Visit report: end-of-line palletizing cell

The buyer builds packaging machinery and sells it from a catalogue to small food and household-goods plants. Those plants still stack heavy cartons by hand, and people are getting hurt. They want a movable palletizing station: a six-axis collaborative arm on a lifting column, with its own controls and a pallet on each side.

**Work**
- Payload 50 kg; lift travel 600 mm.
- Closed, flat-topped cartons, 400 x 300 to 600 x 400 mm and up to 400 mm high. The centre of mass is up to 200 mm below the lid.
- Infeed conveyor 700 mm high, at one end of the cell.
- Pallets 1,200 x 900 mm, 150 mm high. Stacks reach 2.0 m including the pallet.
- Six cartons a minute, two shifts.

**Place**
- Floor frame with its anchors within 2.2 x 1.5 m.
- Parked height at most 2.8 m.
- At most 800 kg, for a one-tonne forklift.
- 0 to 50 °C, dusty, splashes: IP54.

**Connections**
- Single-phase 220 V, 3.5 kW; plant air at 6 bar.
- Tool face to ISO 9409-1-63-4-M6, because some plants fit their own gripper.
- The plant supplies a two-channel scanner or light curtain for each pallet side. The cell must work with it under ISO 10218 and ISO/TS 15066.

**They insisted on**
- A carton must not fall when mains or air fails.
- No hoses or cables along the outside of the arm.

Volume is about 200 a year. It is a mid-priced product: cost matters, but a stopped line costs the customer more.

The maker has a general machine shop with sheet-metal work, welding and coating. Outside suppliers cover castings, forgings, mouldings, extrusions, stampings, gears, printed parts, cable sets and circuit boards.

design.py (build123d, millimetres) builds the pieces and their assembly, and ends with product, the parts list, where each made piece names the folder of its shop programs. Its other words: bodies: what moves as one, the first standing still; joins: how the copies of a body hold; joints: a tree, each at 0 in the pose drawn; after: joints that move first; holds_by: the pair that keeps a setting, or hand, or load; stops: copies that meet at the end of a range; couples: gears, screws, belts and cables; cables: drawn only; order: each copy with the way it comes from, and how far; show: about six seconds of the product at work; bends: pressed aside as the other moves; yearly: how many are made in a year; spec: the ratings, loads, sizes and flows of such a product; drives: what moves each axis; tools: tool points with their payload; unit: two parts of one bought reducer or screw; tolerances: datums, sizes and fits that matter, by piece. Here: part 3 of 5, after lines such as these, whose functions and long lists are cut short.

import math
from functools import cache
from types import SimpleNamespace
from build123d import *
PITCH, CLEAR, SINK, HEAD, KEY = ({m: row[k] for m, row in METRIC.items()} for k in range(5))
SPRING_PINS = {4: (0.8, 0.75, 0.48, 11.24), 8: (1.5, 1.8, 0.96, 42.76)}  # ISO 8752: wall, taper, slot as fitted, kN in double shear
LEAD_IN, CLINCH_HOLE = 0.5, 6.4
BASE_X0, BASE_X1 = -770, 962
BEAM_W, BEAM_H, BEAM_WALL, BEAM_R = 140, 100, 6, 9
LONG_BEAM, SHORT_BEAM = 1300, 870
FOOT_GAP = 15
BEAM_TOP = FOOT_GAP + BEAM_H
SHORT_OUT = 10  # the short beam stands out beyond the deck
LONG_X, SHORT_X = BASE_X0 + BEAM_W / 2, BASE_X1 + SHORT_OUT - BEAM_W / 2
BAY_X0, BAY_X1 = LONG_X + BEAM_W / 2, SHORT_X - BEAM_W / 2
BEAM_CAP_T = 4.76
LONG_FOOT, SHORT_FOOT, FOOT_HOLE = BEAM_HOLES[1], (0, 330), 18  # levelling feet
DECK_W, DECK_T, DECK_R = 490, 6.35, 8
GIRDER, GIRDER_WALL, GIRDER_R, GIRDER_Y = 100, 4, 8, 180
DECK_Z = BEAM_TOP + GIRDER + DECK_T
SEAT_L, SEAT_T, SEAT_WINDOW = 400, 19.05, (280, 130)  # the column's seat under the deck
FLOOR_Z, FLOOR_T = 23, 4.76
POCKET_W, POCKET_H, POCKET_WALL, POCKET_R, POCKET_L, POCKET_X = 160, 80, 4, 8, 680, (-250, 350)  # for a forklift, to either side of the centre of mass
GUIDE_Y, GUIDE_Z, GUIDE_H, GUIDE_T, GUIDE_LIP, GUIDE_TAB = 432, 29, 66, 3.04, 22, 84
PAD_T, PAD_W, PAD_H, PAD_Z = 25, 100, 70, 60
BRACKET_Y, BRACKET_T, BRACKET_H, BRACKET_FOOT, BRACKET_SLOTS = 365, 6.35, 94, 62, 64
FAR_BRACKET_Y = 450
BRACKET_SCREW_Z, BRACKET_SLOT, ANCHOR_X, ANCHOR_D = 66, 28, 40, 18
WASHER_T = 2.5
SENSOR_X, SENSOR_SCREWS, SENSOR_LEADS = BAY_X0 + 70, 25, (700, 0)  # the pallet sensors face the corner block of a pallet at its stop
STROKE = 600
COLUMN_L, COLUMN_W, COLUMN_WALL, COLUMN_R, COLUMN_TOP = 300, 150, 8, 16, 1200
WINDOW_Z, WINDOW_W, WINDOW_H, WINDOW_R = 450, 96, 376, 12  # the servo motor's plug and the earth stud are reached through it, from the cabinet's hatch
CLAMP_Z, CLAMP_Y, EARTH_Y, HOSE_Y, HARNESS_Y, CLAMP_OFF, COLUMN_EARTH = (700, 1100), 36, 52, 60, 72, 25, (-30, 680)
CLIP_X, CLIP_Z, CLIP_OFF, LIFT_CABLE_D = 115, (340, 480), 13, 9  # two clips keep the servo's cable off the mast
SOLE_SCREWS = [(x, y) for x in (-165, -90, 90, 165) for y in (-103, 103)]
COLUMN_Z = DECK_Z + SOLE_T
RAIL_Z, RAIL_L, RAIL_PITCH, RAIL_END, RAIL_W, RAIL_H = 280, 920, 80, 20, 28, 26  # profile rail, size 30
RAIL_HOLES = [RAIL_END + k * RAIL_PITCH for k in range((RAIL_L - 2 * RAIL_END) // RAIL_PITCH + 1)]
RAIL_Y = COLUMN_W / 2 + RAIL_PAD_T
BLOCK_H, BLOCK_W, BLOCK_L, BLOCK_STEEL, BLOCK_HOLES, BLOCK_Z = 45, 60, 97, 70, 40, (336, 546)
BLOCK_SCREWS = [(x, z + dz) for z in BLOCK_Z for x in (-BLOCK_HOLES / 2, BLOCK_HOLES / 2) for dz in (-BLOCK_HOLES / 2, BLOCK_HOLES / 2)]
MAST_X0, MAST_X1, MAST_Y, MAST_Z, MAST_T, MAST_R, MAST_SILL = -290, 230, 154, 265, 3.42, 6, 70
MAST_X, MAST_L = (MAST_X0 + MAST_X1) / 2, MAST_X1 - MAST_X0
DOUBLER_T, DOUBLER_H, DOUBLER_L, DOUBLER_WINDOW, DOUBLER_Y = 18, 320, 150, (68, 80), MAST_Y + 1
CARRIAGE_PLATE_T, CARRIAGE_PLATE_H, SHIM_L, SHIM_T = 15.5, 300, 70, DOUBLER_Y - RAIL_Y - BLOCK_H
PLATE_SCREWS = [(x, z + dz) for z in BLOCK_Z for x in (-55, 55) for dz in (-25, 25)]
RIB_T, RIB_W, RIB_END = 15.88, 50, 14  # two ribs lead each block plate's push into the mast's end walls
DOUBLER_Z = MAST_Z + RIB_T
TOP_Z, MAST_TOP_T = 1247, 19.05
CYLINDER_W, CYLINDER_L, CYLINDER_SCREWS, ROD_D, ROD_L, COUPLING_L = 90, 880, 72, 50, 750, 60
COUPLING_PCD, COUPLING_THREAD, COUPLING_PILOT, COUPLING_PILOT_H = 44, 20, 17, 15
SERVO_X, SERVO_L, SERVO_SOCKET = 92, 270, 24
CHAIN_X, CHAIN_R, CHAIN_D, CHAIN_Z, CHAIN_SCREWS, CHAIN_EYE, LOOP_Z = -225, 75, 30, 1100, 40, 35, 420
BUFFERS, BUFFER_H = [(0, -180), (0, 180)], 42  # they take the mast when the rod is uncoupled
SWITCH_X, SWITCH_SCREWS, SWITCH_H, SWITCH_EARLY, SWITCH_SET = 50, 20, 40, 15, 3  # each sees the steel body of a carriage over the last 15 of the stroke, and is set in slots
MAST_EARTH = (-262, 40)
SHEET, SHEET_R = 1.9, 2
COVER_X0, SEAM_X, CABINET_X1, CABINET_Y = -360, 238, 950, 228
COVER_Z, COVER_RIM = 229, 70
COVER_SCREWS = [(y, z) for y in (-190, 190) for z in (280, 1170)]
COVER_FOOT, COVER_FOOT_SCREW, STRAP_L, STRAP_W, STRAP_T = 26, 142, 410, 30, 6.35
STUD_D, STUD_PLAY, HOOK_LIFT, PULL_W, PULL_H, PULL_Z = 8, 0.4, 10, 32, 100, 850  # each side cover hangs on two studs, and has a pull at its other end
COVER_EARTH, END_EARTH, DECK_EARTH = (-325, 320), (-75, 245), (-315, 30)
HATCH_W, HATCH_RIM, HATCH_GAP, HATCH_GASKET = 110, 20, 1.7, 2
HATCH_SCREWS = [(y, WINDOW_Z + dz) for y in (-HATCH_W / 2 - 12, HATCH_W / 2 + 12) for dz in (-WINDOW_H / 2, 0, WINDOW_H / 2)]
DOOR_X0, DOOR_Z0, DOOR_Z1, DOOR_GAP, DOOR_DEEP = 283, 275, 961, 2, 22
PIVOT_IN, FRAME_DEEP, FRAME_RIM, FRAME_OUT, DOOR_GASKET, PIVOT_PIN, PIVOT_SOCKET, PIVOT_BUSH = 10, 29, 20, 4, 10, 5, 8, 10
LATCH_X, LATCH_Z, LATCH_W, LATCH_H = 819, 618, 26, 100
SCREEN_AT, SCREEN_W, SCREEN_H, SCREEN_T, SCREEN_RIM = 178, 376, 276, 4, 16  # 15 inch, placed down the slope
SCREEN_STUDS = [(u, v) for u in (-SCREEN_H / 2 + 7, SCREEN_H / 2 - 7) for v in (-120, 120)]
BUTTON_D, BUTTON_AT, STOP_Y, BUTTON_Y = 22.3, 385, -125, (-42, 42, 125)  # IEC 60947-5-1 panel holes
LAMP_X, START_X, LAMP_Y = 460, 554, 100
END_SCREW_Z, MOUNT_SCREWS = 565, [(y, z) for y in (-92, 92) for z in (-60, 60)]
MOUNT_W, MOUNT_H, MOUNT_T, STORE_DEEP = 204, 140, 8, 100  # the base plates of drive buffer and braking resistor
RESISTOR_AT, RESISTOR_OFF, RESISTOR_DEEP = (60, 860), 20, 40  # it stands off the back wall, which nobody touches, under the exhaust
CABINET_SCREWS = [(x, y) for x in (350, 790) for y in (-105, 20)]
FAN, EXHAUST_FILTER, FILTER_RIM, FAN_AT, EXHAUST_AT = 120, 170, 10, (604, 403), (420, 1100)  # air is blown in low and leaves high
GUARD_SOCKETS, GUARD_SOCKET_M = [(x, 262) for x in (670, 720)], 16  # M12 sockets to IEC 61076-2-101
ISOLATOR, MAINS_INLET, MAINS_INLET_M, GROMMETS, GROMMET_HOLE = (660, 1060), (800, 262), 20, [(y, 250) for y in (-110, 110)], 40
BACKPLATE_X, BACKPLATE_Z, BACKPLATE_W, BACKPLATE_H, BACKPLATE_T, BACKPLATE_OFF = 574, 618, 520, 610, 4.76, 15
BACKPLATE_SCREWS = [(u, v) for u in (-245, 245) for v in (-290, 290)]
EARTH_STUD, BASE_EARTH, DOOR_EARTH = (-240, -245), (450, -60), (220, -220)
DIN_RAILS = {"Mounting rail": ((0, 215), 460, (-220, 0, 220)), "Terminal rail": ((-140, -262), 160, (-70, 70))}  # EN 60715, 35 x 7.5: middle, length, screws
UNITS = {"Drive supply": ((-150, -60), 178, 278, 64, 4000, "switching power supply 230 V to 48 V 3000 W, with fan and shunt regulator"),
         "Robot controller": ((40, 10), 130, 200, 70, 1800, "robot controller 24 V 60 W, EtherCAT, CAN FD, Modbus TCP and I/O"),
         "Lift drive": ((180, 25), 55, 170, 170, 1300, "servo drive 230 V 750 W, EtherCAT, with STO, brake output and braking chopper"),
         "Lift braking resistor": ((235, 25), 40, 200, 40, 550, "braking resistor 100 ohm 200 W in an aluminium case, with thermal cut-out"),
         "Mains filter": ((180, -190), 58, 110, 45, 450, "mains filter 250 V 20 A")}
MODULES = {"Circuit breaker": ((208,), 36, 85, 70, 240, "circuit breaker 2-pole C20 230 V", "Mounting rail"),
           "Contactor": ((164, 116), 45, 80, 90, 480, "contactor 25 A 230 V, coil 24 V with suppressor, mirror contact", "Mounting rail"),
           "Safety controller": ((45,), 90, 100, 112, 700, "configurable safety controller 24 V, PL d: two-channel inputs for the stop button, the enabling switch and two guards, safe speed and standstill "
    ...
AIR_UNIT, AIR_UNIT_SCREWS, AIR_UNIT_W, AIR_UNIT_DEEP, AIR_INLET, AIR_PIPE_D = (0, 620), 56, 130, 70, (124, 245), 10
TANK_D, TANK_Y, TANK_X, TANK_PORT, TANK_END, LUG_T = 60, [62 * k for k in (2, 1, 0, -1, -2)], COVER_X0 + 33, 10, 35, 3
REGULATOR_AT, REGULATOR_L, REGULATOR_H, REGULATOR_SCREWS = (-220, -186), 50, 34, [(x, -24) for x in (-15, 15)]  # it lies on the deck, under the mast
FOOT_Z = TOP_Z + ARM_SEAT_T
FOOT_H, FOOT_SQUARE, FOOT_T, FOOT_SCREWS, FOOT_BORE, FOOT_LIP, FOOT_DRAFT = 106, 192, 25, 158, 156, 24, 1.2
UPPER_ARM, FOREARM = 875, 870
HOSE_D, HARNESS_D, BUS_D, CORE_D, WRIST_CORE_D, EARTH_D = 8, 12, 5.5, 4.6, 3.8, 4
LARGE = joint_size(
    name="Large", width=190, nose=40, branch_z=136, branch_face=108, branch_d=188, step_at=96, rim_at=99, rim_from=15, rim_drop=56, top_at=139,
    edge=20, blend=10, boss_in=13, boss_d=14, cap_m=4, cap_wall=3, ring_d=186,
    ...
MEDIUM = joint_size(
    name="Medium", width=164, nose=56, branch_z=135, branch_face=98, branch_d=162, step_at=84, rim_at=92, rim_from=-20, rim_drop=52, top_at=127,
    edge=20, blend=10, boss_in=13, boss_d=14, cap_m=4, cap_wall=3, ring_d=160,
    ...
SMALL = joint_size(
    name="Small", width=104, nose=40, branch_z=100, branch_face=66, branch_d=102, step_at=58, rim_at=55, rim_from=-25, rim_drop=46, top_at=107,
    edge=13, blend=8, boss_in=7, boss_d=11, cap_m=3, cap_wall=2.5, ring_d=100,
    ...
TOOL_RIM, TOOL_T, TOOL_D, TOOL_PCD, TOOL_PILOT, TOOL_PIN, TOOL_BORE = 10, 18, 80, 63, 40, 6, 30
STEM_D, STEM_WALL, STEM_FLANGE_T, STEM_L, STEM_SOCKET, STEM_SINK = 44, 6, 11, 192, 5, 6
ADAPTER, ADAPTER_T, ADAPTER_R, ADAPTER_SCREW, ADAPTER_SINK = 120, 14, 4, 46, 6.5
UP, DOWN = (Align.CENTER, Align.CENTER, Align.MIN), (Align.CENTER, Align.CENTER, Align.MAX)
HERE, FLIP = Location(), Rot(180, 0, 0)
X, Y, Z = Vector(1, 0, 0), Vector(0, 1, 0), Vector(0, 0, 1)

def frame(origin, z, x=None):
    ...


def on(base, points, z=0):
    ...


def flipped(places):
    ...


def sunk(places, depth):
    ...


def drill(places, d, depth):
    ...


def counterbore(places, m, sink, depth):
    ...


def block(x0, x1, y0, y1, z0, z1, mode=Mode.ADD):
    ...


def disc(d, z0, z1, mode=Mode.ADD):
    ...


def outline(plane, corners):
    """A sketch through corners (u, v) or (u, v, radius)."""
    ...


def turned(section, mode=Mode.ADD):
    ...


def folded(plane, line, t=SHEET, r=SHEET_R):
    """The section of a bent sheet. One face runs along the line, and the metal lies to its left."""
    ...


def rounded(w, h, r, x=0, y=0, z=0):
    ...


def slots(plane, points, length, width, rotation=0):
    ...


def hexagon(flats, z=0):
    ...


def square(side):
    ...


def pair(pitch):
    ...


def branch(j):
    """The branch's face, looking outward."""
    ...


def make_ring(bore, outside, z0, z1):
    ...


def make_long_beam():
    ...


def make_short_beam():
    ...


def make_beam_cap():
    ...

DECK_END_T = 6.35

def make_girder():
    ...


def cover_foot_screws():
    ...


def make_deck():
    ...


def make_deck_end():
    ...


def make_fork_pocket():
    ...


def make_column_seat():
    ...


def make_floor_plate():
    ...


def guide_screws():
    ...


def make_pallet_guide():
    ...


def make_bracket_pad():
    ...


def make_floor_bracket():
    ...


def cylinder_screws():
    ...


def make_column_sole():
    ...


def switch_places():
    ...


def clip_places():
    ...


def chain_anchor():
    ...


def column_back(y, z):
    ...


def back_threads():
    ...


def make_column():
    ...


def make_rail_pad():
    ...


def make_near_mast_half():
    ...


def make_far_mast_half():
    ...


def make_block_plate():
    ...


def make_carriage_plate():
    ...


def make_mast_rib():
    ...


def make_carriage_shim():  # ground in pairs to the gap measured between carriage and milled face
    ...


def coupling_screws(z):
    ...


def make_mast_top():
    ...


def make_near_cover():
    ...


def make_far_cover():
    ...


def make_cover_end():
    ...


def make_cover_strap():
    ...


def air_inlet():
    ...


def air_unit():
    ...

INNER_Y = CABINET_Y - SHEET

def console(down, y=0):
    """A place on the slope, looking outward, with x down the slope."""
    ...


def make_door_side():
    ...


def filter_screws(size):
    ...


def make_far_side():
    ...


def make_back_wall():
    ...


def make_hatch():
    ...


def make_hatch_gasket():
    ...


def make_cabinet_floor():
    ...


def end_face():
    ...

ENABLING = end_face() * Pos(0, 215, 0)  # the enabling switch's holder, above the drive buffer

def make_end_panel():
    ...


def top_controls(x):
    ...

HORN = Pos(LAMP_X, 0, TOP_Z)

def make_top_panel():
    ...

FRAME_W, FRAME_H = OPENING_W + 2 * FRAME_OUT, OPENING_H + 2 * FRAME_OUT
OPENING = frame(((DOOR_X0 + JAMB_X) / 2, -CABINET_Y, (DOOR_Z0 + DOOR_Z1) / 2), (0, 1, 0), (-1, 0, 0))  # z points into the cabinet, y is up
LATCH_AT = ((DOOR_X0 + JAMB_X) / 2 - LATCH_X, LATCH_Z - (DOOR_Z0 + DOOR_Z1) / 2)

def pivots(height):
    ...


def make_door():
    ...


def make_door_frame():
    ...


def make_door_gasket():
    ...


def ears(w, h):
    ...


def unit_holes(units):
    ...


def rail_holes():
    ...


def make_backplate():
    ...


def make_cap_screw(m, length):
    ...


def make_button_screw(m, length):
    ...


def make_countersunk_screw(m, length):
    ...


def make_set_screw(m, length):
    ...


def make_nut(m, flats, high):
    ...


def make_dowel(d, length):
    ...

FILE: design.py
@cache
def make_spring_pin(d, length):
    """As it sits in its hole; its slot lies in the line of the load."""
    wall, taper, slot, shear = SPRING_PINS[d]
    with BuildPart() as pin:
        with Locations((0, 0, -length / 2)):
            Cylinder(d / 2, length)
            chamfer(pin.edges().filter_by(GeomType.CIRCLE), taper, 0.5 * wall)
            Cylinder(d / 2 - wall, length, mode=Mode.SUBTRACT)
        with Locations((0, -d / 2, -length / 2)):
            Box(slot, d, length, mode=Mode.SUBTRACT)
    return pin.part


@cache
def make_clinch_nut():
    with BuildPart() as nut:
        turned([(5, -0.9), (CLINCH_HOLE, -0.9), (CLINCH_HOLE, 0), (8.7, 0), (8.7, 2), (5, 2)])
    return nut.part


@cache
def make_levelling_foot():
    with BuildPart() as foot:
        turned([(0, 0), (60, 0), (60, 4, 1), (16, 4), (16, 60, 1), (0, 60)])
        extrude(hexagon(24, 4), 9)  # the spanner has 11 between pad and beam
    return foot.part


@cache
def make_rail():
    with BuildPart() as rail:
        block(0, RAIL_L, -RAIL_W / 2, RAIL_W / 2, 0, RAIL_H)
        for side in (-1, 1):
            block(0, RAIL_L, side * 10.25, side * RAIL_W, 9, 18, Mode.SUBTRACT)
        drill([Pos(x, 0, RAIL_H) for x in RAIL_HOLES], 14, 12)
        drill([Pos(x, 0, RAIL_H) for x in RAIL_HOLES], CLEAR[8], RAIL_H)
    return rail.part


BLOCK_THREADS = [(on(HERE, square(BLOCK_HOLES), BLOCK_H), 8, 10)]


@cache
def make_rail_block():
    with BuildPart() as carriage:
        block(-BLOCK_L / 2, BLOCK_L / 2, -BLOCK_W / 2, BLOCK_W / 2, 6, BLOCK_H - 1)
        block(-BLOCK_STEEL / 2, BLOCK_STEEL / 2, -BLOCK_W / 2, BLOCK_W / 2, 6, BLOCK_H)
        block(-BLOCK_L, BLOCK_L, -RAIL_W / 2 - 0.05, RAIL_W / 2 + 0.05, 0, RAIL_H + 0.05, Mode.SUBTRACT)
        for side in (-1, 1):
            block(-BLOCK_L / 2, BLOCK_L / 2, side * 10.3, side * RAIL_W, 9.05, 17.95)
        drill(*BLOCK_THREADS[0])
    return carriage.part


CYLINDER_THREADS = [(cylinder_screws(), 8, 18)]
ROD_TOP = TOP_Z - MAST_TOP_T - COUPLING_L - COLUMN_Z
NUT_L = 60


@cache
def make_lift_cylinder():
    floor = ROD_TOP - ROD_L
    with BuildPart() as case:
        extrude(rounded(186, 100, 12, x=43), 90)  # gear case, greased for life
        extrude(rounded(CYLINDER_W, CYLINDER_W, 10), CYLINDER_L)
        extrude(rounded(80, 80, 8, x=SERVO_X), SERVO_L)  # servo motor with brake and encoder
        with Locations((SERVO_X, 0, SERVO_L)):
            Cylinder(13, SERVO_SOCKET, align=UP)  # its M23 socket
        disc(70.2, floor, floor + NUT_L + STROKE, Mode.SUBTRACT)
        disc(ROD_D + 0.1, floor, CYLINDER_L, Mode.SUBTRACT)
        drill(*CYLINDER_THREADS[0])
    return case.part


@cache
def make_lift_rod():
    with BuildPart() as rod:
        disc(ROD_D, ROD_TOP - ROD_L, ROD_TOP)
        disc(70, ROD_TOP - ROD_L, ROD_TOP - ROD_L + NUT_L)
        disc(20, ROD_TOP, ROD_TOP + 22)
    return rod.part


@cache
def make_rod_coupling():
    """Its pilot finds the hole in the mast's top, and a key in the pilot turns the flange's threads under their holes."""
    top = COUPLING_L + COUPLING_PILOT_H
    with BuildPart() as coupling:
        extrude(hexagon(41), 20)
        turned([(0, 20), (62, 20), (62, COUPLING_L), (COUPLING_PILOT, COUPLING_L), (COUPLING_PILOT, top, 2), (0, top)])
        extrude(hexagon(8, top), -8, mode=Mode.SUBTRACT)
        disc(20, 0, 25, Mode.SUBTRACT)
        drill(coupling_screws(COUPLING_L), 8, COUPLING_THREAD)
    return coupling.part


@cache
def make_buffer():
    with BuildPart() as buffer:
        turned([(0, -6), (6, -6), (6, 0), (30, 0), (30, BUFFER_H, 3), (0, BUFFER_H)])
    return buffer.part


@cache
def make_sensor(pitch, wide, high, play=0):
    with BuildPart() as sensor:
        extrude(rounded(pitch + 12, wide, 2), high)
        counterbore(on(HERE, pair(pitch), high), 4, high - 6, high)
        if play:
            for d, z in ((CLEAR[4], 0), (SINK[4], 6)):
                extrude(slots(Plane.XY.offset(z), pair(pitch), d + 2 * play, d, 90), high, mode=Mode.SUBTRACT)
    return sensor.part


@cache
def make_chain_end(reach):
    """An end link of the drag chain on its foot; the harness passes through its eye, which lies along the foot if it stands out."""
    with BuildPart() as link:
        extrude(rounded(CHAIN_SCREWS + 20, 20, 3), 5)
        if reach:
            block(-10, 10, -10, 10, 0, reach + 20)
            block(-10, 10, 0, CHAIN_EYE + 20, reach - 20, reach + 20)
            drill([frame((10, CHAIN_EYE, reach), (1, 0, 0))], CHAIN_D + 5, 20)
        else:
            block(-12, 12, 0, CHAIN_EYE, 0, 20)
            block(-20, 20, CHAIN_EYE - 20, CHAIN_EYE + 20, 0, 30)
            drill([Pos(0, CHAIN_EYE, 30)], CHAIN_D + 5, 30)
        drill(on(HERE, pair(CHAIN_SCREWS), 5), CLEAR[6], 5)
    return link.part


@cache
def make_cable_clamp():  # its two halves are drawn as one
    lanes = [(y - CLAMP_Y, d) for y, d in ((EARTH_Y, EARTH_D), (HOSE_Y, AIR_PIPE_D), (HARNESS_Y, HARNESS_D))]
    with BuildPart() as clamp:
        block(-9, lanes[-1][0] + 3, -9, 9, 0, 5)
        block(lanes[0][0] - 6, lanes[-1][0] + 9, -9, 9, 5, CLAMP_OFF + 9)
        drill([HERE * Pos(0, 0, 5)], CLEAR[6], 5)
        for u, d in lanes:
            drill([frame((u, 9, CLAMP_OFF), Y)], d, 18)
    return clamp.part


@cache
def make_cable_clip():
    r = LIFT_CABLE_D / 2 + 1.5
    with BuildPart() as clip:
        block(-6, CLIP_OFF, -6, 6, 0, 3)
        with Locations(frame((CLIP_OFF, 0, r), Y)):
            Cylinder(r, 12)
            Cylinder(LIFT_CABLE_D / 2, 12, mode=Mode.SUBTRACT)
        drill([Pos(0, 0, 3)], CLEAR[4], 3)
    return clip.part


@cache
def make_cover_stud():
    with BuildPart() as stud:
        turned([(0, -6), (5, -6, 0.4), (5, 0), (STUD_D, 0), (STUD_D, SHEET + STUD_PLAY), (14, SHEET + STUD_PLAY, 0.5), (14, 6, 0.5), (0, 6)])
        extrude(hexagon(3, 6), -2.5, mode=Mode.SUBTRACT)
    return stud.part


@cache
def make_cover_pull():
    with BuildPart() as pull:
        extrude(rounded(PULL_W + 8, PULL_H + 8, 5), 1.5)
        extrude(rounded(PULL_W, PULL_H, 3), -20)
        block(-PULL_W / 2 - 0.5, PULL_W / 2 + 0.5, -30, 30, -SHEET, -SHEET - 1.5)  # its barbs
        extrude(rounded(PULL_W - 3, PULL_H - 3, 1.5, z=1.5), -20, mode=Mode.SUBTRACT)
    return pull.part


@cache
def make_air_service_unit():
    axis = AIR_UNIT_DEEP / 2 + LUG_T
    with BuildPart() as unit:
        extrude(rounded(AIR_UNIT_SCREWS + 16, 52, 4, y=-16), LUG_T)  # wall bracket
        extrude(rounded(AIR_UNIT_W, 56, 5, y=-40, z=LUG_T), AIR_UNIT_DEEP)
        with Locations(frame((0, -40, axis), Y)):
            Cylinder(20, 85, align=UP)  # regulator's knob
            Cylinder(26, 150, align=DOWN)  # filter bowl
        with Locations((0, -40, AIR_UNIT_DEEP)):
            Cylinder(20, 16, align=UP)  # gauge
        with Locations(frame((-50, -40, axis), Y)):
            Cylinder(13, 55, align=UP)  # shut-off knob
        drill(on(HERE, pair(AIR_UNIT_SCREWS), LUG_T), CLEAR[5], LUG_T)
    return unit.part


@cache
def make_regulator():
    axis = REGULATOR_H / 2
    with BuildPart() as regulator:
        block(-REGULATOR_L / 2, REGULATOR_L / 2, -axis, axis, 0, REGULATOR_H)
        block(-REGULATOR_L / 2, REGULATOR_L / 2, -32, 0, 0, LUG_T)
        with Locations(frame((0, 0, axis), Y)):
            Cylinder(axis - 1, 70, align=UP)  # bonnet and knob
        drill(on(HERE, REGULATOR_SCREWS, LUG_T), CLEAR[6], LUG_T)
    return regulator.part


STRAP_Z = sorted({z for y, z in COVER_SCREWS})
TANK_ENDS = (STRAP_Z[0] + TANK_END, STRAP_Z[1] - TANK_END)


def tank_screws():
    return [frame((COVER_X0 + SHEET + STRAP_T + LUG_T - TANK_X, 0, z), X) for z in STRAP_Z]


@cache
def make_air_reservoir():
    lug = COVER_X0 + SHEET + STRAP_T - TANK_X
    with BuildPart() as tank:
        turned([(0, TANK_ENDS[0]), (TANK_D, TANK_ENDS[0], 2), (TANK_D, TANK_ENDS[1], 2), (0, TANK_ENDS[1])])
        block(lug, lug + LUG_T, -10, 10, STRAP_Z[0] - 10, STRAP_Z[1] + 10)
        drill(tank_screws(), CLEAR[6], LUG_T)
    return tank.part


@cache
def make_unit(w, h, deep):
    with BuildPart() as unit:
        extrude(rounded(w, h + 30, 3), 2)
        extrude(rounded(w, h, 3), deep - 6)
        for end in (-1, 1):  # terminal strips
            block(6 - w / 2, w / 2 - 6, end * (h / 2 - 6), end * (h / 2 - 22), deep - 6, deep)
        drill(on(HERE, ears(w, h), 2), CLEAR[4], 2)
    return unit.part


@cache
def make_earth_stud(root):
    with BuildPart() as stud:
        turned([(0, 0), (12, 0), (12, 1), (6, 1), (6, 20), (0, 20)])
        if root:
            disc(6, -root, 0)
        for z in (1, 9):  # the lugs lie between its nuts
            extrude(hexagon(10, z), 5)
        disc(12, 6, 9)
    return stud.part

@cache
def make_din_rail(length, holes):
    with BuildPart() as rail:
        extrude(folded(Plane.YZ, [(-17.5, 6.5), (-13.5, 6.5), (-13.5, 0), (13.5, 0), (13.5, 6.5), (17.5, 6.5)], 1, 0.8), length / 2, both=True)
        drill([Pos(u, 0, 1) for u in holes], CLEAR[4], 1)
    return rail.part


@cache
def make_module(w, h, deep):
    with BuildPart() as module:
        block(-w / 2, w / 2, -h / 2, h / 2, 3, 0.7 * deep)
        block(-w / 2, w / 2, -22.5, 22.5, 3, deep)
        block(-w, w, -17.5, 17.5, 6.5, 7.5, Mode.SUBTRACT)
        block(-w, w, -16.9, 16.9, 0, 7.5, Mode.SUBTRACT)
    return module.part


SCREEN_THREADS = [(on(HERE, SCREEN_STUDS), 4, 10)]


@cache
def make_touchscreen():
    with BuildPart() as screen:
        extrude(rounded(SCREEN_H, SCREEN_W, 8), SCREEN_T)
        extrude(rounded(230, 306, 1, z=SCREEN_T), -0.5, mode=Mode.SUBTRACT)
        extrude(rounded(SCREEN_H - 2 * SCREEN_RIM - 2, SCREEN_W - 2 * SCREEN_RIM - 2, 3), -45)
        with Locations(*SCREEN_THREADS[0][0]):
            Cylinder(2, 10, align=DOWN)
    return screen.part


# Panel parts: the half section of what stands in front of the panel
HEADS = {"Stop button": [(30, 0), (30, 9), (20, 11), (20, 18), (40, 20), (40, 29), (33, 35), (16, 38), (0, 38)],
         "Push button": [(28, 0), (28, 1.5), (25, 3), (19, 3), (19, 2.4), (0, 2.4)],
         "Signal lamp": [(36, 0), (36, 6), (33, 13), (26, 19), (14, 23), (0, 24)],
         "Horn": [(40, 0), (40, 12), (34, 16), (0, 16)],
         "Enabling switch": [(50, 0), (50, 6), (0, 6)],
         "Main isolator": [(64, 0), (64, 10), (44, 12), (40, 32), (0, 32)],
         "Guard socket": [(22, 0), (22, 3), (14, 3), (14, 14), (11, 14), (11, 6), (0, 6)],
         "Mains inlet": [(30, 0), (30, 8), (25, 8), (25, 30), (20, 30), (20, 12), (0, 12)]}


@cache
def make_panel_part(name, m):
    with BuildPart() as part:
        turned([(0, -45), (m - 2, -45), (m - 2, -12), (m, -12), (m, 0), *HEADS[name]])
        if name == "Enabling switch":  # its hand grip hangs in the holder; the coiled cable is left out
            with Locations(frame((0, -60, 22), Y)):
                Cylinder(18, 120, align=UP)
    return part.part


@cache
def make_air_coupling():
    with BuildPart() as coupling:
        turned([(AIR_PIPE_D, -12), (21, -12), (21, 0), (30, 0), (30, 9), (24, 9), (24, 30), (AIR_PIPE_D, 30)])
    return coupling.part


@cache
def make_grommet():  # the membrane, which each cable pierces, is left out
    with BuildPart() as grommet:
        turned([(32, -3), (46, -3), (46, 0), (40, 0), (40, SHEET), (46, SHEET), (46, SHEET + 3), (32, SHEET + 3)])
    return grommet.part


def filter_threads(size):
    return [(flipped(on(HERE, filter_screws(size))), 4, 6)]


@cache
def make_filter(size, deep):  # its mat and the fan's wheel are left out
    louvres = size // 24 - 1
    with BuildPart() as case:
        extrude(rounded(size + 36, size + 36, 6), 6)
        extrude(rounded(size, size, 5), -deep)
        for k in range(-louvres, louvres + 1):
            block(-size / 2 + 5, size / 2 - 5, 12 * k - 3.5, 12 * k + 3.5, -5, 6, Mode.SUBTRACT)
        disc(size - 6, -deep, -5, Mode.SUBTRACT)
        drill(*filter_threads(size)[0])
    return case.part


@cache
def make_braking_resistor():
    with BuildPart() as resistor:
        extrude(rounded(MOUNT_W, MOUNT_H, 3), MOUNT_T)
        for k in range(-5, 6):
            block(15 * k - 3, 15 * k + 3, -MOUNT_H / 2, MOUNT_H / 2, MOUNT_T, RESISTOR_DEEP)
        drill(on(HERE, MOUNT_SCREWS, MOUNT_T), CLEAR[4], MOUNT_T)
    return resistor.part


STORE_THREADS = [(on(HERE, MOUNT_SCREWS), 4, MOUNT_T)]


@cache
def make_drive_buffer():
    with BuildPart() as store:
        extrude(rounded(MOUNT_W, MOUNT_H, 3), -MOUNT_T)
        extrude(rounded(MOUNT_W - 36, MOUNT_H, 3), -STORE_DEEP)
        drill(*STORE_THREADS[0])
    return store.part


PIVOT_REACH, PIVOT_TIGHT = FRAME_OUT + DOOR_GAP, 0.02
BUSH_END = -PIVOT_REACH - SHEET - PIVOT_BUSH


@cache
def make_pivot_socket():
    with BuildPart() as socket:
        bore, shank = PIVOT_PIN + 0.3, PIVOT_SOCKET - 0.2
        turned([(bore, 0.3 - PIVOT_REACH), (shank, 0.3 - PIVOT_REACH, 0.3), (shank, 0), (12, 0), (12, 2), (bore, 2)])
    return socket.part


@cache
def make_pivot_pin():
    with BuildPart() as pin:
        turned([(0, BUSH_END), (PIVOT_PIN + PIVOT_TIGHT, BUSH_END, 0.5), (PIVOT_PIN + PIVOT_TIGHT, 2.3), (9, 2.3), (9, 4), (0, 4)])
    return pin.part


CAM_Z = FRAME_DEEP + SHEET


@cache
def make_latch_case():
    with BuildPart() as case:
        extrude(rounded(LATCH_W, LATCH_H, 2), -2)
        extrude(rounded(LATCH_W - 4, LATCH_H - 4, 1), CAM_Z - 0.2)
        block(1.5 - LATCH_W / 2, LATCH_W / 2 - 1.5, -35, 35, SHEET, SHEET + 1.5)  # its barbs
        extrude(rounded(LATCH_W - 8, LATCH_H - 10, 1, z=-2), 0.8, mode=Mode.SUBTRACT)  # the flush handle
        disc(10.1, 4, CAM_Z, Mode.SUBTRACT)
    return case.part


@cache
def make_latch_cam():
    with BuildPart() as cam:
        disc(10, 4.2, CAM_Z + 3)
        tongue = [(-2, 0), (2, 0), (11, 4), (11, 5), (-11, 5), (-11, 4)]  # its ramps draw the door onto the gasket
        extrude(outline(Plane((9, 0, CAM_Z), x_dir=Y, z_dir=X), tongue), -55)
        extrude(outline(Plane.XZ, [(-46, CAM_Z), (-41, CAM_Z), (-46, CAM_Z + 4)]), 12, both=True, mode=Mode.SUBTRACT)
    return cam.part


# The bill of pieces: what each is, where its copies stand, what they move with, and how they are joined
PIECES, SHAPES, PLACES, BODIES, JOINS = {}, {}, {}, {"frame": []}, []
WHITE, BLACK, DARK, ORANGE = "#e2dee0 paint", "#2c2c2e paint", "#343436 paint", "#f59640 paint"
STEEL, SHEET_STEEL, ALUMINIUM = "mild steel S235", "steel DC01", "aluminium 6061-T6"


def made(name, shape, material, finish, **more):
    SHAPES[name], PIECES[name] = shape, {"folder": name.lower().replace(" ", "_"), "material": material, "finish": finish, **more}
    return name


def bought(name, shape, what, material=None, finish=None, grams=None, **more):
    given = {"material": material, "finish": finish, "grams": grams, **more}
    SHAPES[name], PIECES[name] = shape, {"bought": what, **{k: v for k, v in given.items() if v is not None}}
    return name


def fit(name, body, *places):
    """Stands copies of a piece on a body, and gives their names."""
    first = len(PLACES.setdefault(name, [])) + 1
    PLACES[name] += places
    names = [f"{name}-{first + k}" for k in range(len(places))]
    BODIES.setdefault(body, []).extend(names)
    return names


def copies(name):
    shape = SHAPES[name]()
    return [Compound.cast(shape.wrapped.Moved(place.wrapped)) for place in PLACES[name]]


def join(kind, these, those):
    """Joins one copy to each of several, or two lists pair by pair."""
    count = max(len(these), len(those))
    JOINS.extend([a, b, kind] for a, b in zip(these * (count // len(these)), those * (count // len(those))))


def point(place, x=0, y=0, z=0):
    return [round(v, 3) for v in (place * Pos(x, y, z)).position]


def way(place, x=0, y=0, z=1):
    return Vector(*[round(v, 6) for v in (place * Pos(x, y, z)).position - place.position])


def put(names, side=None, travel=0):
    return {"put": names, **({"from": list(side), "travel": travel} if side else {})}


def sideways(step, travel, across):
    """A step that comes in from the side, and only then moves to its place."""
    return {"put": step["put"], "path": [list(Vector(step["from"]) * travel), list(across)]}


def group(name, steps, side=None, travel=0):
    return [{"group": name, "steps": steps}, put(["@" + name], side, travel)]


def threads(sets, male=False, pitch=None):
    return [{"male": male, "d": m, "pitch": pitch or PITCH[m], "from": point(p), "to": point(p, z=-depth)} for places, m, depth in sets for p in places]


SCREWS = {"ISO4762": ("Cap screw", make_cap_screw), "ISO7380": ("Button screw", make_button_screw), "ISO10642": ("Countersunk screw", make_countersunk_screw),
          "ISO4026": ("Set screw", make_set_screw)}


def screws(body, places, m, length, standard="ISO4762", finish="blackened steel"):
    """Fits screws, each bearing on its place, and gives the step that drives them."""
    kind, make = SCREWS[standard]
    locked = body != "frame" or length <= 1.5 * m  # all that moves, and all that is short
    name = bought(f"{kind} M{m}x{length}" + ", nylon patch" * locked, lambda: make(m, length), f"{standard} M{m}x{length}", finish=finish)
    return put(fit(name, body, *places), way(places[0]), length + 2)


def dowels(body, places, d, length):
    return fit(bought(f"Dowel {d}x{length}", lambda: make_dowel(d, length), f"ISO2338 {d}x{length}"), body, *places)


def base_steps():
    middle, level = (BASE_X0 + BASE_X1) / 2, FOOT_GAP + BEAM_H / 2
    ends = [(x, side, length) for x, length in ((LONG_X, LONG_BEAM), (SHORT_X, SHORT_BEAM)) for side in (-1, 1)]
    feet = [Pos(x + u, side * y, 0) for x, (u, y) in ((LONG_X, LONG_FOOT), (SHORT_X, SHORT_FOOT)) for side in (-1, 1)]
    sides = [Pos(x, side * y, 0) * Rot(0, 0, turn) for x, y, turn in ((BASE_X0, FAR_BRACKET_Y, 180), (BASE_X1 + SHORT_OUT, BRACKET_Y, 0)) for side in (-1, 1)]
    bays = [Pos((BAY_X0 + BAY_X1) / 2, 0, GUIDE_Z) * Rot(0, 0, turn) * Pos(0, -GUIDE_Y, 0) for turn in (0, 180)]
    eyes = [frame((SENSOR_X, side * GIRDER_Y, BEAM_TOP), -Z, X) for side in (-1, 1)]
    long = fit(made("Long beam", make_long_beam, STEEL, BLACK), "frame", frame((LONG_X, 0, level), -Y, X))
    short = fit(made("Short beam", make_short_beam, STEEL, BLACK), "frame", frame((SHORT_X, 0, level), -Y, X))
    caps = fit(made("Beam cap", make_beam_cap, STEEL, BLACK), "frame", *[frame((x, s * (length / 2 - BEAM_CAP_T), level), Y * s, X) for x, s, length in ends])
    nuts = fit(bought("Weld nut", lambda: make_nut(16, 24, 13), "hexagon weld nut DIN 929 M16", STEEL, "steel", 28, threads=threads([([Pos(0, 0, 13)], 16, 13)])),
               "frame", *[p * Pos(0, 0, FOOT_GAP + BEAM_WALL) for p in feet])
    floor = fit(made("Floor plate", make_floor_plate, STEEL, BLACK), "frame", Pos(0, 0, FLOOR_Z))
    girders = fit(made("Girder", make_girder, STEEL, BLACK), "frame", *[frame((middle, s * GIRDER_Y, BEAM_TOP + GIRDER / 2), X, Y) for s in (-1, 1)])
    pockets = fit(made("Fork pocket", make_fork_pocket, STEEL, BLACK), "frame", *[frame((x, 0, BEAM_TOP - POCKET_H / 2), -Y, X) for x in POCKET_X])
    seat = fit(made("Column seat", make_column_seat, STEEL, BLACK), "frame", Pos(0, 0, DECK_Z - DECK_T - SEAT_T))
    deck = fit(made("Deck", make_deck, STEEL, BLACK), "frame", HERE)
    plates = fit(made("Deck end", make_deck_end, STEEL, BLACK), "frame", *[frame((x, 0, BEAM_TOP), X, Y) for x in (BASE_X0, BASE_X1 - DECK_END_T)])
    pads = fit(made("Bracket pad", make_bracket_pad, STEEL, BLACK), "frame", *[p * frame((0, 0, PAD_Z), X, Y) for p in sides])
    beams = long * 2 + short * 2
    for these, those in ((nuts, beams), (caps, beams), (pads, beams), (floor, long + short), (girders, long), (girders, short), (pockets, girders), (pockets, girders[::-1]), (seat, girders), (deck, long + short), (deck, plates)):
        join("weld", these, those)  # MAG fillets
    steps = [put(long + short), put(nuts[::2], -Y, 200), put(nuts[1::2], Y, 200), put(caps[::2], -Y, 10), put(caps[1::2], Y, 10), put(floor, Z, 110), put(girders, Z, 20), put(pockets, -Y, 800),
             put(seat, Z, 40), put(deck, Z, 120), put(plates[:1], -X, 20), put(plates[1:], X, 20), put(pads[:2], -X, 10), put(pads[2:], X, 10)]
    foot = bought("Levelling foot", make_levelling_foot, "levelling foot M16 x 50 with nylon patch, pad 60, 20 kN", STEEL, "blackened steel", 230, threads=threads([([Pos(0, 0, 60)], 16, 47)], True))
    sensor = bought("Pallet sensor", lambda: make_sensor(SENSOR_SCREWS, 20, 12), "photoelectric sensor 24 V 0.5 W, diffuse, 600 mm", "ABS", "black plastic", 25)
    steps += [put(fit(foot, "frame", *feet), -Z, 60), *[sideways(put(fit(sensor, "frame", eye), -Z, 5), 5, Y * side * 300) for side, eye in zip((-1, 1), eyes)],
              *[sideways(screws("frame", on(eye, pair(SENSOR_SCREWS), 6), 4, 12), 24, Y * side * 300) for side, eye in zip((-1, 1), eyes)],
              put(fit(made("Pallet guide", make_pallet_guide, STEEL, ORANGE), "frame", *bays), Z, 100)]
    steps += [screws("frame", [bay * p for p in guide_screws()[k:k + 2]], 6, 12, "ISO7380") for bay in bays for k in (0, 2)]
    brackets = fit(made("Floor bracket", make_floor_bracket, STEEL, BLACK), "frame", *[p * Pos(PAD_T, 0, 0) for p in sides])
    washer = bought("Washer M12", lambda: make_ring(13, 24, 0, WASHER_T), "ISO7089 M12", finish="blackened steel")
    for k, side in ((0, -X), (2, X)):
        heads = [q for p in sides[k:k + 2] for q in on(p * frame((PAD_T + BRACKET_T, 0, BRACKET_SCREW_Z), X, Y), pair(BRACKET_SLOTS))]
        steps += [put(brackets[k:k + 2], side, 10), put(fit(washer, "frame", *heads), side, 10), screws("frame", sunk(heads, -WASHER_T), 12, 25)]
    return group("base", steps)


def lift_steps():
    sole_top, roof = Pos(0, 0, COLUMN_Z), TOP_Z - MAST_TOP_T
    tracks = [frame((0, side * RAIL_Y, RAIL_Z), Y * side, Z) for side in (-1, 1)]
    sole = fit(made("Column sole", make_column_sole, STEEL, BLACK), "frame", Pos(0, 0, DECK_Z))
    column = fit(made("Column", make_column, STEEL, BLACK), "frame", HERE)
    pads = fit(made("Rail pad", make_rail_pad, STEEL, BLACK), "frame", *tracks)
    join("weld", column, sole + pads)
    cylinder = "electric cylinder 5 kN, stroke 600: 750 W 230 V servo motor with brake and absolute encoder, spur gears 2 to 1 greased for life, ball screw 32 x 5, IP54"
    drive = fit(bought("Lift cylinder", make_lift_cylinder, cylinder, ALUMINIUM, "aluminium", 17000, threads=threads(CYLINDER_THREADS)), "frame", sole_top)
    drive += fit(bought("Lift rod", make_lift_rod, cylinder, "steel C45", "chrome", 5200, threads=threads([([Pos(0, 0, ROD_TOP + 22)], 20, 22)], True, 1.5)), "mast", sole_top)
    ends = threads([([FLIP], 20, 25)], pitch=1.5) + threads([(coupling_screws(COUPLING_L), 8, COUPLING_THREAD)])
    coupling = bought("Rod coupling", make_rod_coupling, "floating rod coupling M20 x 1.5 with a flange for four M8 and a pilot, 20 kN", "steel C45", "zinc steel", 950, threads=ends)
    steps = [put(sole), put(column, Z, 10), put(pads[:1], -Y, 10), put(pads[1:], Y, 10), put(drive, Z, 960),
             screws("frame", [Pos(0, 0, DECK_Z) * p for p in cylinder_screws()], 8, 35, "ISO10642"), put(fit(coupling, "mast", Pos(0, 0, roof - COUPLING_L)), Z, 30)]
    guide = "profile rail and carriage 30, standard, 920 long, 38.7 kN"
    bought("Profile rail", make_rail, guide, "bearing steel 100Cr6", "ground steel", 4110)
    bought("Rail carriage", make_rail_block, guide, "bearing steel 100Cr6", "ground steel", 880, threads=threads(BLOCK_THREADS))
    for track in tracks:
        steps += [put(fit("Profile rail", "frame", track), way(track), 20), screws("frame", [track * Pos(x, 0, RAIL_H - 12) for x in RAIL_HOLES], 8, 25)]
    switch = bought("Lift limit sensor", lambda: make_sensor(SWITCH_SCREWS, 16, SWITCH_H, SWITCH_SET), "inductive proximity sensor 24 V 0.3 W, 8 mm, side sensing, IP67", "PBT-GF30", "black plastic", 40)
    chain = "end link of a drag chain 30 x 30, R75"
    fixed = bought("Fixed chain end", lambda: make_chain_end(-CHAIN_X - COLUMN_L / 2), chain + ", fixed", "PA6-GF30", "black plastic", 90)
    moving = bought("Moving chain end", lambda: make_chain_end(0), chain + ", moving", "PA6-GF30", "black plastic", 50)
    steps += [put(fit(switch, "frame", *switch_places()), Y, 10), screws("frame", [p for at in switch_places() for p in on(at, pair(SWITCH_SCREWS), 6)], 4, 12),
              put(fit(fixed, "frame", chain_anchor()), -X, 10), screws("frame", on(chain_anchor(), pair(CHAIN_SCREWS), 5), 6, 12)]
    clamp = bought("Cable clamp", make_cable_clamp, "triple cable clamp for 4, 10 and 12", "PA6", "black plastic", 20)
    steps += [put(fit(clamp, "frame", *back_threads()[:2]), X, 10), screws("frame", sunk(back_threads()[:2], -5), 6, 12), earth_stud(column_back(*COLUMN_EARTH))]
    clip = bought("Cable clip", make_cable_clip, "P-clip for a cable of 9", "PA6", "black plastic", 2)
    steps += [put(fit(clip, "frame", *clip_places()), -Y, 10), screws("frame", sunk(clip_places(), -3), 4, 12)]
    buffer = bought("Lift buffer", make_buffer, "rubber buffer 30 x 42, M6", "rubber NR", "black rubber", 50, threads=threads([([HERE], 6, 6)], True))
    order = [*group("column", steps, Z, 20), screws("frame", on(sole_top, SOLE_SCREWS), 12, 45), put(fit(buffer, "frame", *on(HERE, BUFFERS, DECK_Z)), Z, 10)]

    near = fit(made("Near mast half", make_near_mast_half, STEEL, WHITE), "mast", Pos(MAST_X, 0, 0))
    far = fit(made("Far mast half", make_far_mast_half, STEEL, WHITE), "mast", Pos(MAST_X, 0, 0))
    sides = [frame((0, side * DOUBLER_Y, 0), Y * side, X * -side) for side in (-1, 1)]
    plates = fit(made("Block plate", make_block_plate, STEEL, WHITE), "mast", *sides)
    levels = (MAST_Z, DOUBLER_Z + DOUBLER_H)
    ribs = fit(made("Mast rib", make_mast_rib, STEEL, WHITE), "mast", *[Pos(0, 0, z + RIB_T) * FLIP for z in levels], *[Pos(0, 0, z) for z in levels])
    top = fit(made("Mast top", make_mast_top, STEEL, WHITE), "mast", Pos(0, 0, roof))
    for these, those in ((plates, near + far), (ribs, near * 2 + far * 2), (ribs, plates[:1] * 2 + plates[1:] * 2), (near, far), (top, near + far)):
        join("weld", these, those)
    hanger = frame((CHAIN_X, CHAIN_EYE - CHAIN_R, roof), -Z, X)
    steps = [put(near), put(far, Y, 20), put(plates[:1], -Y, 30), put(plates[1:], Y, 30), put(ribs[:2], -Y, 10), put(ribs[2:], Y, 10), put(top, Z, 10),
             put(fit(moving, "mast", hanger), -Z, 1000), screws("mast", on(hanger, pair(CHAIN_SCREWS), 5), 6, 16), earth_stud(Pos(*MAST_EARTH, TOP_Z), "mast")]
    seats = [[track * Pos(z - RAIL_Z, 0, 0) for z in BLOCK_Z] for track in tracks]
    order += [put(fit("Rail carriage", "mast", seat), Z, RAIL_L) for two in seats for seat in two]
    order += group("mast", steps, Z, 1000)
    made("Carriage shim", make_carriage_shim, STEEL, "steel")
    made("Carriage plate", make_carriage_plate, STEEL, "steel")
    for side, two in zip(sides, seats):
        order += [put(fit("Carriage shim", "mast", *sunk(two, -BLOCK_H)), way(side), 30), put(fit("Carriage plate", "mast", side), way(side), 10),
                  screws("mast", on(side, BLOCK_SCREWS, CARRIAGE_PLATE_T), 8, 45), screws("mast", on(side, PLATE_SCREWS, CARRIAGE_PLATE_T), 12, 30)]
    return order + [screws("mast", coupling_screws(TOP_Z), 8, 35)]


def earth_stud(place, body="frame"):
    stud = bought("Earth stud", lambda: make_earth_stud(8), "earth stud M6 with toothed lock washer, ring lugs and nuts", "brass C360", "brass", 12, threads=threads([([HERE], 6, 8)], True))
    return put(fit(stud, body, place), way(place), 10)


def unit_steps(face, units):
    names = [fit(bought(name, lambda size=(w, h, deep): make_unit(*size), what, ALUMINIUM, "grey paint", grams), "frame", face * Pos(*at, 0))[0]
             for name, (at, w, h, deep, grams, what) in units.items()]
    return [put(names, way(face), 20), screws("frame", on(face, unit_holes(units), 2), 4, 6)]


def by_the_door(step, middle=None):
    """What is fitted from inside the cabinet comes in through the door's opening."""
    places = [middle.position] if middle else [PLACES[kind][int(k) - 1].position for kind, k in (name.rsplit("-", 1) for name in step["put"])]
    free = Vector(step["from"]) * step["travel"]
    across = Vector(OPENING.position.X, 0, OPENING.position.Z) - sum(places, Vector()) / len(places) - free
    return {"put": step["put"], "path": [[round(v, 2) for v in move] for move in (free, across, Y * -2 * CABINET_Y)]}


def panel_steps(name, what, finish, grams, places, m=22):
    part = bought(name, lambda: make_panel_part(name, m), what, "PA6", finish, grams, threads=threads([([HERE], m, 12)], True, 1.5))
    nut = bought(f"Panel nut M{m}", lambda: make_nut(m, m + 5, 5), f"panel nut M{m} x 1.5", "PA6-GF30", "black plastic", 3, threads=threads([([Pos(0, 0, 5)], m, 5)], pitch=1.5))
    return [put(fit(part, "frame", *places), way(places[0]), 50), by_the_door(put(fit(nut, "frame", *flipped(sunk(places, SHEET))), -way(places[0]), 48))]


BACKPLATE = frame((BACKPLATE_X, INNER_Y - BACKPLATE_OFF - BACKPLATE_T, BACKPLATE_Z), -Y, X)
WALL = frame((SEAM_X, 0, 0), X, Y)
COVER_EARTHS = [frame((COVER_EARTH[0], side * INNER_Y, COVER_EARTH[1]), Y * -side) for side in (-1, 1)] + [frame((COVER_X0 + SHEET, *END_EARTH), X)]
RESISTOR = WALL * Pos(*RESISTOR_AT, SHEET + RESISTOR_OFF)
REGULATOR = Pos(*REGULATOR_AT, DECK_Z)
LATCH = OPENING * Pos(*LATCH_AT, 0)
HINGE, HINGES = "weld-on concealed pivot hinge, pin 5", [OPENING * p for p in pivots(FRAME_H)]


def far_wall(x, z):
    return frame((x, CABINET_Y, z), Y, X)


def cover_steps():
    middle = (COVER_X0 + SEAM_X) / 2
    near = fit(made("Near cover", make_near_cover, SHEET_STEEL, WHITE), "frame", Pos(middle, -CABINET_Y, 0))
    far = fit(made("Far cover", make_far_cover, SHEET_STEEL, WHITE), "frame", Pos(middle, CABINET_Y, 0) * Rot(0, 0, 180))
    end = fit(made("Cover end", make_cover_end, SHEET_STEEL, WHITE), "frame", HERE)
    straps = fit(made("Cover strap", make_cover_strap, STEEL, WHITE), "frame", *[frame((COVER_X0 + SHEET, 0, z), X, Y) for z in STRAP_Z])
    studs = fit(bought("Cover earth stud", lambda: make_earth_stud(0), "weld stud M6 with ring lug and nuts, for earthing", STEEL, "copper", 11), "frame", *COVER_EARTHS)
    pulls = fit(bought("Cover pull", make_cover_pull, "snap-in recessed pull 32 x 100", "PA6", "light grey plastic", 20), "frame",
                *[frame((COVER_X0, side * (CABINET_Y - COVER_RIM / 2), PULL_Z), -X, Y) for side in (-1, 1)])
    clinch = fit("Clinch nut", "frame", *flipped(on(air_unit(), pair(AIR_UNIT_SCREWS), -SHEET)))
    join("weld", end, straps)
    join("weld", studs, near + far + end)
    join("snap", pulls, near + far)
    join("press", clinch, end)
    inlet = bought("Air inlet", make_air_coupling, "bulkhead push-in fitting G1/2 for hose 10, with non-return valve", "brass C360", "nickel", 90, threads=threads([([HERE], 21, 12)], True, 1.814))
    lock = bought("Air inlet nut", lambda: make_nut(21, 27, 5), "lock nut G1/2", "brass C360", "nickel", 12, threads=threads([([Pos(0, 0, 5)], 21, 5)], pitch=1.814))
    unit = bought("Air service unit", make_air_service_unit, "lockable shut-off valve, filter-regulator, gauge and pressure switch G1/2, 10 bar, on a wall bracket", ALUMINIUM, "grey paint", 1100)
    tank = bought("Air reservoir", make_air_reservoir, "air reservoir 2 L, 16 bar, aluminium tube 60 with a push-in port and a lug at each end", ALUMINIUM, "aluminium", 1300)
    tanks = [Pos(TANK_X, y, 0) for y in TANK_Y]
    steps = [put(end), put(straps + studs[2:] + clinch, X, 10), put(fit(inlet, "frame", air_inlet()), -X, 25), put(fit(lock, "frame", air_inlet() * Pos(0, 0, -SHEET) * FLIP), X, 22),
             put(fit(tank, "frame", *tanks), X, 80), screws("frame", [at * p for at in tanks for p in tank_screws()], 6, 8)]
    regulator = bought("Air regulator", make_regulator, "pressure regulator G1/4 on a foot, set and locked at 3.8 bar, 1000 L/min, push-in for hose 10", ALUMINIUM, "grey paint", 220)
    order = [put(fit(regulator, "frame", REGULATOR), -Y, 120), screws("frame", on(REGULATOR, REGULATOR_SCREWS, LUG_T), 6, 8),
             earth_stud(Pos(*DECK_EARTH, DECK_Z)), *group("cover end", steps, -X, 80), screws("frame", on(HERE, cover_foot_screws(), DECK_Z + SHEET), 6, 8),
             put(fit(unit, "frame", air_unit()), -X, 10), screws("frame", on(air_unit(), pair(AIR_UNIT_SCREWS), LUG_T), 5, 8)]
    for k, (name, cover, side) in enumerate((("near cover", near, -1), ("far cover", far, 1))):
        built, hung = group(name, [put(cover), put([studs[k]], Y * -side, 10), put([pulls[k]], -X, 25)], Z, HOOK_LIFT)
        order += [built, sideways(hung, HOOK_LIFT, Y * side * 80)]
    return order + [screws("frame", [frame((COVER_X0, y, z), -X) for y, z in COVER_SCREWS], 6, 8, "ISO7380")]

def cabinet_steps():
    floor = fit(made("Cabinet floor", make_cabinet_floor, SHEET_STEEL, WHITE), "frame", Pos(0, 0, DECK_Z))
    back = fit(made("Back wall", make_back_wall, SHEET_STEEL, WHITE), "frame", WALL)
    far = fit(made("Far side", make_far_side, SHEET_STEEL, WHITE), "frame", frame((0, CABINET_Y, 0), -Y, X))
    near = fit(made("Door side", make_door_side, SHEET_STEEL, WHITE), "frame", frame((0, -INNER_Y, 0), -Y, X))
    end = fit(made("End panel", make_end_panel, SHEET_STEEL, WHITE), "frame", HERE)
    rebate = fit(made("Door frame", make_door_frame, SHEET_STEEL, WHITE), "frame", OPENING)
    top = fit(made("Top panel", make_top_panel, SHEET_STEEL, WHITE), "frame", HERE)
    sockets = fit(bought("Pivot socket", make_pivot_socket, HINGE, STEEL, WHITE, 3), "frame", *HINGES)
    for these, those in ((floor, back + far + near + end), (back, far + near), (end, far + near), (rebate, near + end + sockets), (top, back + far + near + end)):
        join("weld", these, those)  # TIG, dressed flush
    steps = [put(floor), put(back, -X, 10), put(far, Y, 10), put(end, X, 100), put(near, -Y, 10), put(rebate, Y, 20), put(sockets[:1], -Z, 10), put(sockets[1:], Z, 10), put(top, Z, 20)]

    clinch = bought("Clinch nut", make_clinch_nut, "CLINCH M5")
    inner, outer = fit(clinch, "frame", *on(WALL, COVER_SCREWS, SHEET)), fit(clinch, "frame", *flipped(on(WALL, HATCH_SCREWS)))
    join("press", inner + outer, back)
    steps[1:2] = group("back wall", [put(back), put(inner, X, 10), put(outer, -X, 10)], -X, 10)
    stud = bought("Cover stud", make_cover_stud, "flat shoulder screw M5, shoulder 8 x 2.3, nylon patch", STEEL, "zinc steel", 6, threads=threads([([HERE], 5, 6)], True))
    seal = fit(made("Hatch gasket", make_hatch_gasket, "rubber EPDM", "black rubber"), "frame", WALL * Pos(0, 0, SHEET))
    hatch = WALL * Pos(0, 0, SHEET + HATCH_GAP)
    steps += [put(fit(stud, "frame", *flipped(on(WALL, COVER_SCREWS))), -X, 10), put(seal, X, 10), by_the_door(put(fit(made("Hatch", make_hatch, SHEET_STEEL, WHITE), "frame", hatch), X, 20), hatch * Pos(0, WINDOW_Z)),
              by_the_door({**screws("frame", on(hatch, HATCH_SCREWS, SHEET), 5, 8), "travel": 20})]
    fan = bought("Filter fan", lambda: make_filter(FAN, 50), "filter fan 120, blowing in, 24 V 12 W, 80 m3/h with its exhaust filter, IP54", "ABS", "grey plastic", 450,
                 threads=threads(filter_threads(FAN)))
    exhaust = bought("Exhaust filter", lambda: make_filter(EXHAUST_FILTER, 20), "exhaust grille 170 with filter mat, no fan, IP54", "ABS", "grey plastic", 260,
                     threads=threads(filter_threads(EXHAUST_FILTER)))
    for name, size, place in ((fan, FAN, far_wall(*FAN_AT)), (exhaust, EXHAUST_FILTER, far_wall(*EXHAUST_AT))):
        steps += [put(fit(name, "frame", place), way(place), 60), by_the_door({**screws("frame", flipped(on(place, filter_screws(size), -SHEET)), 4, 6), "travel": 60})]
    grommet = bought("Grommet", make_grommet, "membrane grommet IP54 for a hole of 40", "rubber EPDM", "black rubber", 6)
    resistor = bought("Braking resistor", make_braking_resistor, "braking resistor 300 W on a finned plate, with thermal cut-out", ALUMINIUM, "aluminium", 1200)
    post = bought("Resistor spacer", lambda: make_nut(4, 7, RESISTOR_OFF), "hexagon standoff M4 x 20, tapped through", "stainless steel 304", "stainless steel", 5,
                  threads=threads([([Pos(0, 0, RESISTOR_OFF)], 4, RESISTOR_OFF)]))
    store = bought("Drive buffer", make_drive_buffer, "supercapacitor buffer module 48 V 40 A, 3 kJ, with fuse and inhibit input", ALUMINIUM, "grey paint", 2500, threads=threads(STORE_THREADS))
    posts = on(RESISTOR, MOUNT_SCREWS, -RESISTOR_OFF)
    steps += [put(fit(grommet, "frame", *[frame((SEAM_X, y, z), X) for y, z in GROMMETS]), X, 10), put(fit(grommet, "frame", Pos(*SENSOR_LEADS, DECK_Z)), Z, 10),
              by_the_door(put(fit(post, "frame", *posts), X, 20)), screws("frame", flipped(sunk(posts, SHEET)), 4, 8, "ISO7380", "stainless steel"),
              by_the_door(put(fit(resistor, "frame", RESISTOR), X, 20)), by_the_door({**screws("frame", on(RESISTOR, MOUNT_SCREWS, MOUNT_T), 4, 16), "travel": 60}),
              by_the_door(put(fit(store, "frame", end_face() * Pos(0, 0, -SHEET)), -X, 20)), screws("frame", on(end_face(), MOUNT_SCREWS), 4, 8, "ISO7380", "stainless steel")]
    screen = bought("Touchscreen", make_touchscreen, "panel touchscreen 15 inch, 24 V 20 W", ALUMINIUM, "#333335 plastic", 3200, threads=threads(SCREEN_THREADS, True))
    nut = bought("Nut M4", lambda: make_nut(4, 7, 3.2), "ISO4032 M4")
    slope = way(console(0))
    steps += [put(fit(screen, "frame", console(SCREEN_AT)), slope, 60), by_the_door(put(fit(nut, "frame", *flipped(on(console(SCREEN_AT), SCREEN_STUDS, -SHEET))), -slope, 50))]
    button = ("Push button", "flush push button 22 mm, 24 V, 1 NO", "stainless steel", 40)
    steps += panel_steps("Stop button", "emergency stop button 22 mm, head 40, twist release, 2 NC", "#e8202c plastic", 70, [console(BUTTON_AT, STOP_Y)])
    steps += panel_steps(*button, [console(BUTTON_AT, y) for y in BUTTON_Y]) + panel_steps(*button, top_controls(START_X))
    steps += panel_steps("Signal lamp", "LED signal lamp 22 mm, amber dome, 24 V 1 W", "#f59a30 plastic", 30, top_controls(LAMP_X))
    steps += panel_steps("Horn", "panel horn 22 mm, 24 V 2 W, 90 dB at 1 m, IP65", "black plastic", 50, [HORN])
    steps += panel_steps("Enabling switch", "hand-held three-position enabling switch, two-channel, 24 V, IP65, on a coiled cable of 3 m, with a holder for a hole of 22 mm", "black plastic", 250,
                         [ENABLING])
    steps += panel_steps("Main isolator", "main isolator switch 2-pole 25 A 230 V, lockable", "#c0281e plastic", 130, [far_wall(*ISOLATOR)])
    steps += panel_steps("Mains inlet", "locking mains inlet plug, 2-pole and earth, 250 V 20 A, IP66, M20 x 1.5", "black plastic", 30, [far_wall(*MAINS_INLET)], MAINS_INLET_M)
    steps += panel_steps("Guard socket", "panel socket M12, 8-pin, A-coded, 24 V, IP67, M16 x 1.5, for the two safety outputs of a scanner, light curtain or gate switch", "nickel", 20,
                         [far_wall(*at) for at in GUARD_SOCKETS], GUARD_SOCKET_M)

    spacer = bought("Backplate spacer", lambda: make_nut(6, 10, BACKPLATE_OFF), "hexagon standoff M6 x 15, tapped through", STEEL, "zinc steel", 7,
                    threads=threads([([Pos(0, 0, BACKPLATE_OFF)], 6, BACKPLATE_OFF)]))
    posts = on(BACKPLATE, BACKPLATE_SCREWS, -BACKPLATE_T - BACKPLATE_OFF)
    steps += [put(fit(spacer, "frame", *posts), -Y, 20), screws("frame", flipped(sunk(posts, SHEET)), 6, 8, "ISO7380")]
    rails = [fit(bought(name, lambda size=(length, holes): make_din_rail(*size), f"top-hat rail EN 60715, 35 x 7.5 x {length}", "galvanised steel DX51D", "zinc steel", round(length / 3)),
                 "frame", BACKPLATE * Pos(*at, 0))[0] for name, (at, length, holes) in DIN_RAILS.items()]
    panel = [put(fit(made("Backplate", make_backplate, STEEL, "zinc steel"), "frame", BACKPLATE)), *unit_steps(BACKPLATE, UNITS), put(rails, -Y, 10),
             screws("frame", on(BACKPLATE, rail_holes(), 1), 4, 6, "ISO7380")]
    panel.append(earth_stud(BACKPLATE * Pos(*EARTH_STUD, 0)))
    for name, (places, w, h, deep, grams, what, rail) in MODULES.items():
        bought(name, lambda size=(w, h, deep): make_module(*size), what, "PC-ABS V0", "light grey plastic", grams)
        for u in places:
            module = fit(name, "frame", BACKPLATE * Pos(*DIN_RAILS[rail][0], 0) * Pos(u, 0, 0))
            join("snap", module, [f"{rail}-1"])  # by its own sprung clip
            panel.append(put(module, -Y, 10))
    steps += [*group("backplate", panel, -Y, 480), screws("frame", on(BACKPLATE, BACKPLATE_SCREWS), 6, 12)]
    order = [*group("cabinet", steps, Z, 20), by_the_door({**screws("frame", on(HERE, CABINET_SCREWS, DECK_Z + SHEET), 6, 8), "travel": 70}),
             by_the_door({**earth_stud(Pos(*BASE_EARTH, DECK_Z + SHEET)), "travel": 70})]

    order += cover_steps()

    gasket = fit(bought("Door gasket", make_door_gasket, "self-adhesive EPDM foam strip 10 x 10", "foam", "black foam", 30), "frame", OPENING)
    door = fit(made("Door", make_door, SHEET_STEEL, WHITE), "door", OPENING)
    latch = "snap-in flush cabinet latch 26 x 100 with quarter-turn cam"
    case = fit(bought("Latch case", make_latch_case, latch, "PA6", "black plastic", 70), "door", LATCH)
    cam = fit(bought("Latch cam", make_latch_cam, latch, STEEL, "zinc steel", 45), "latch", LATCH)
    bushes = fit(bought("Pivot bush", lambda: make_ring(PIVOT_PIN, 10, BUSH_END, BUSH_END + PIVOT_BUSH), HINGE, STEEL, WHITE, 5), "door", *HINGES)
    pins = fit(bought("Pivot pin", make_pivot_pin, HINGE, "steel C45", "zinc steel", 4), "door", *HINGES)
    stud = fit(bought("Door earth stud", lambda: make_earth_stud(0), "weld stud M6 with ring lug and nuts, for earthing", STEEL, "copper", 11), "door", OPENING * Pos(*DOOR_EARTH, SHEET))
    join("glue", gasket, rebate)
    join("snap", case, door)
    join("weld", door, bushes + stud)
    join("press", pins, bushes)
    leaf = group("door", [put(door), put(bushes + stud, Y, 30)], -Y, 40)
    return order + [put(gasket, -Y, 40), *leaf, put(pins[:1], -Z, 24), put(pins[1:], Z, 24),
                    {**put(cam, -Y, 60), "turn": {"at": point(LATCH), "axis": list(Y), "angle": 90}}, put(case, -Y, 45)]


# The arm: each joint's frame, with z from its output face to its cap and x toward its nose
FOOT = Pos(0, 0, FOOT_Z)
J1 = FOOT * frame((0, 0, FOOT_H), Z, Y)
J2 = frame(point(J1 * branch(LARGE)), -Y, -Z)
J3 = frame((0, J2.position.Y - LARGE.branch_z + MEDIUM.branch_z, J2.position.Z + UPPER_ARM), -Y, Z)
J4 = frame((-MEDIUM.branch_z, J3.position.Y + MEDIUM.branch_face, J3.position.Z), X, Y)
J5 = frame((-FOREARM, J4.position.Y - SMALL.branch_z, J3.position.Z), Y, -X)
J6 = frame((-FOREARM, J5.position.Y - SMALL.branch_face, J3.position.Z - SMALL.branch_z), Z, -Y)
GRIPPER = Pos(J6.position) * Pos(0, 0, -TOOL_T - STEM_L - ADAPTER_T)


def axis(name, j, at, ring, case, output, on, span, speed, side, gear):
    """case and output: the bodies that carry the housing and the reducer's ring; side: where the cables lie in the cable tube."""
    return SimpleNamespace(name=name, j=j, at=at, ring=ring, case=case, output=output, on=on, moves=output if on == case else case, span=span, speed=speed, side=side,
                           reducer=gear, **GEARS[gear])


# The reducers. Rated: what motor and ratio give at 80 %, which the reducer bears for its life at a palletizer's mean of 5 rpm.
# Peak: at the drive board's current limit. Tilt: the moment that its angular contact output bearings bear.
GEARS = {"Base": dict(ratio=161, rated=1400, peak=2250, tilt=2500), "Large": dict(ratio=201, rated=1800, peak=2800, tilt=2500),
         "Medium": dict(ratio=161, rated=870, peak=1500, tilt=1660), "Small": dict(ratio=161, rated=230, peak=400, tilt=400)}
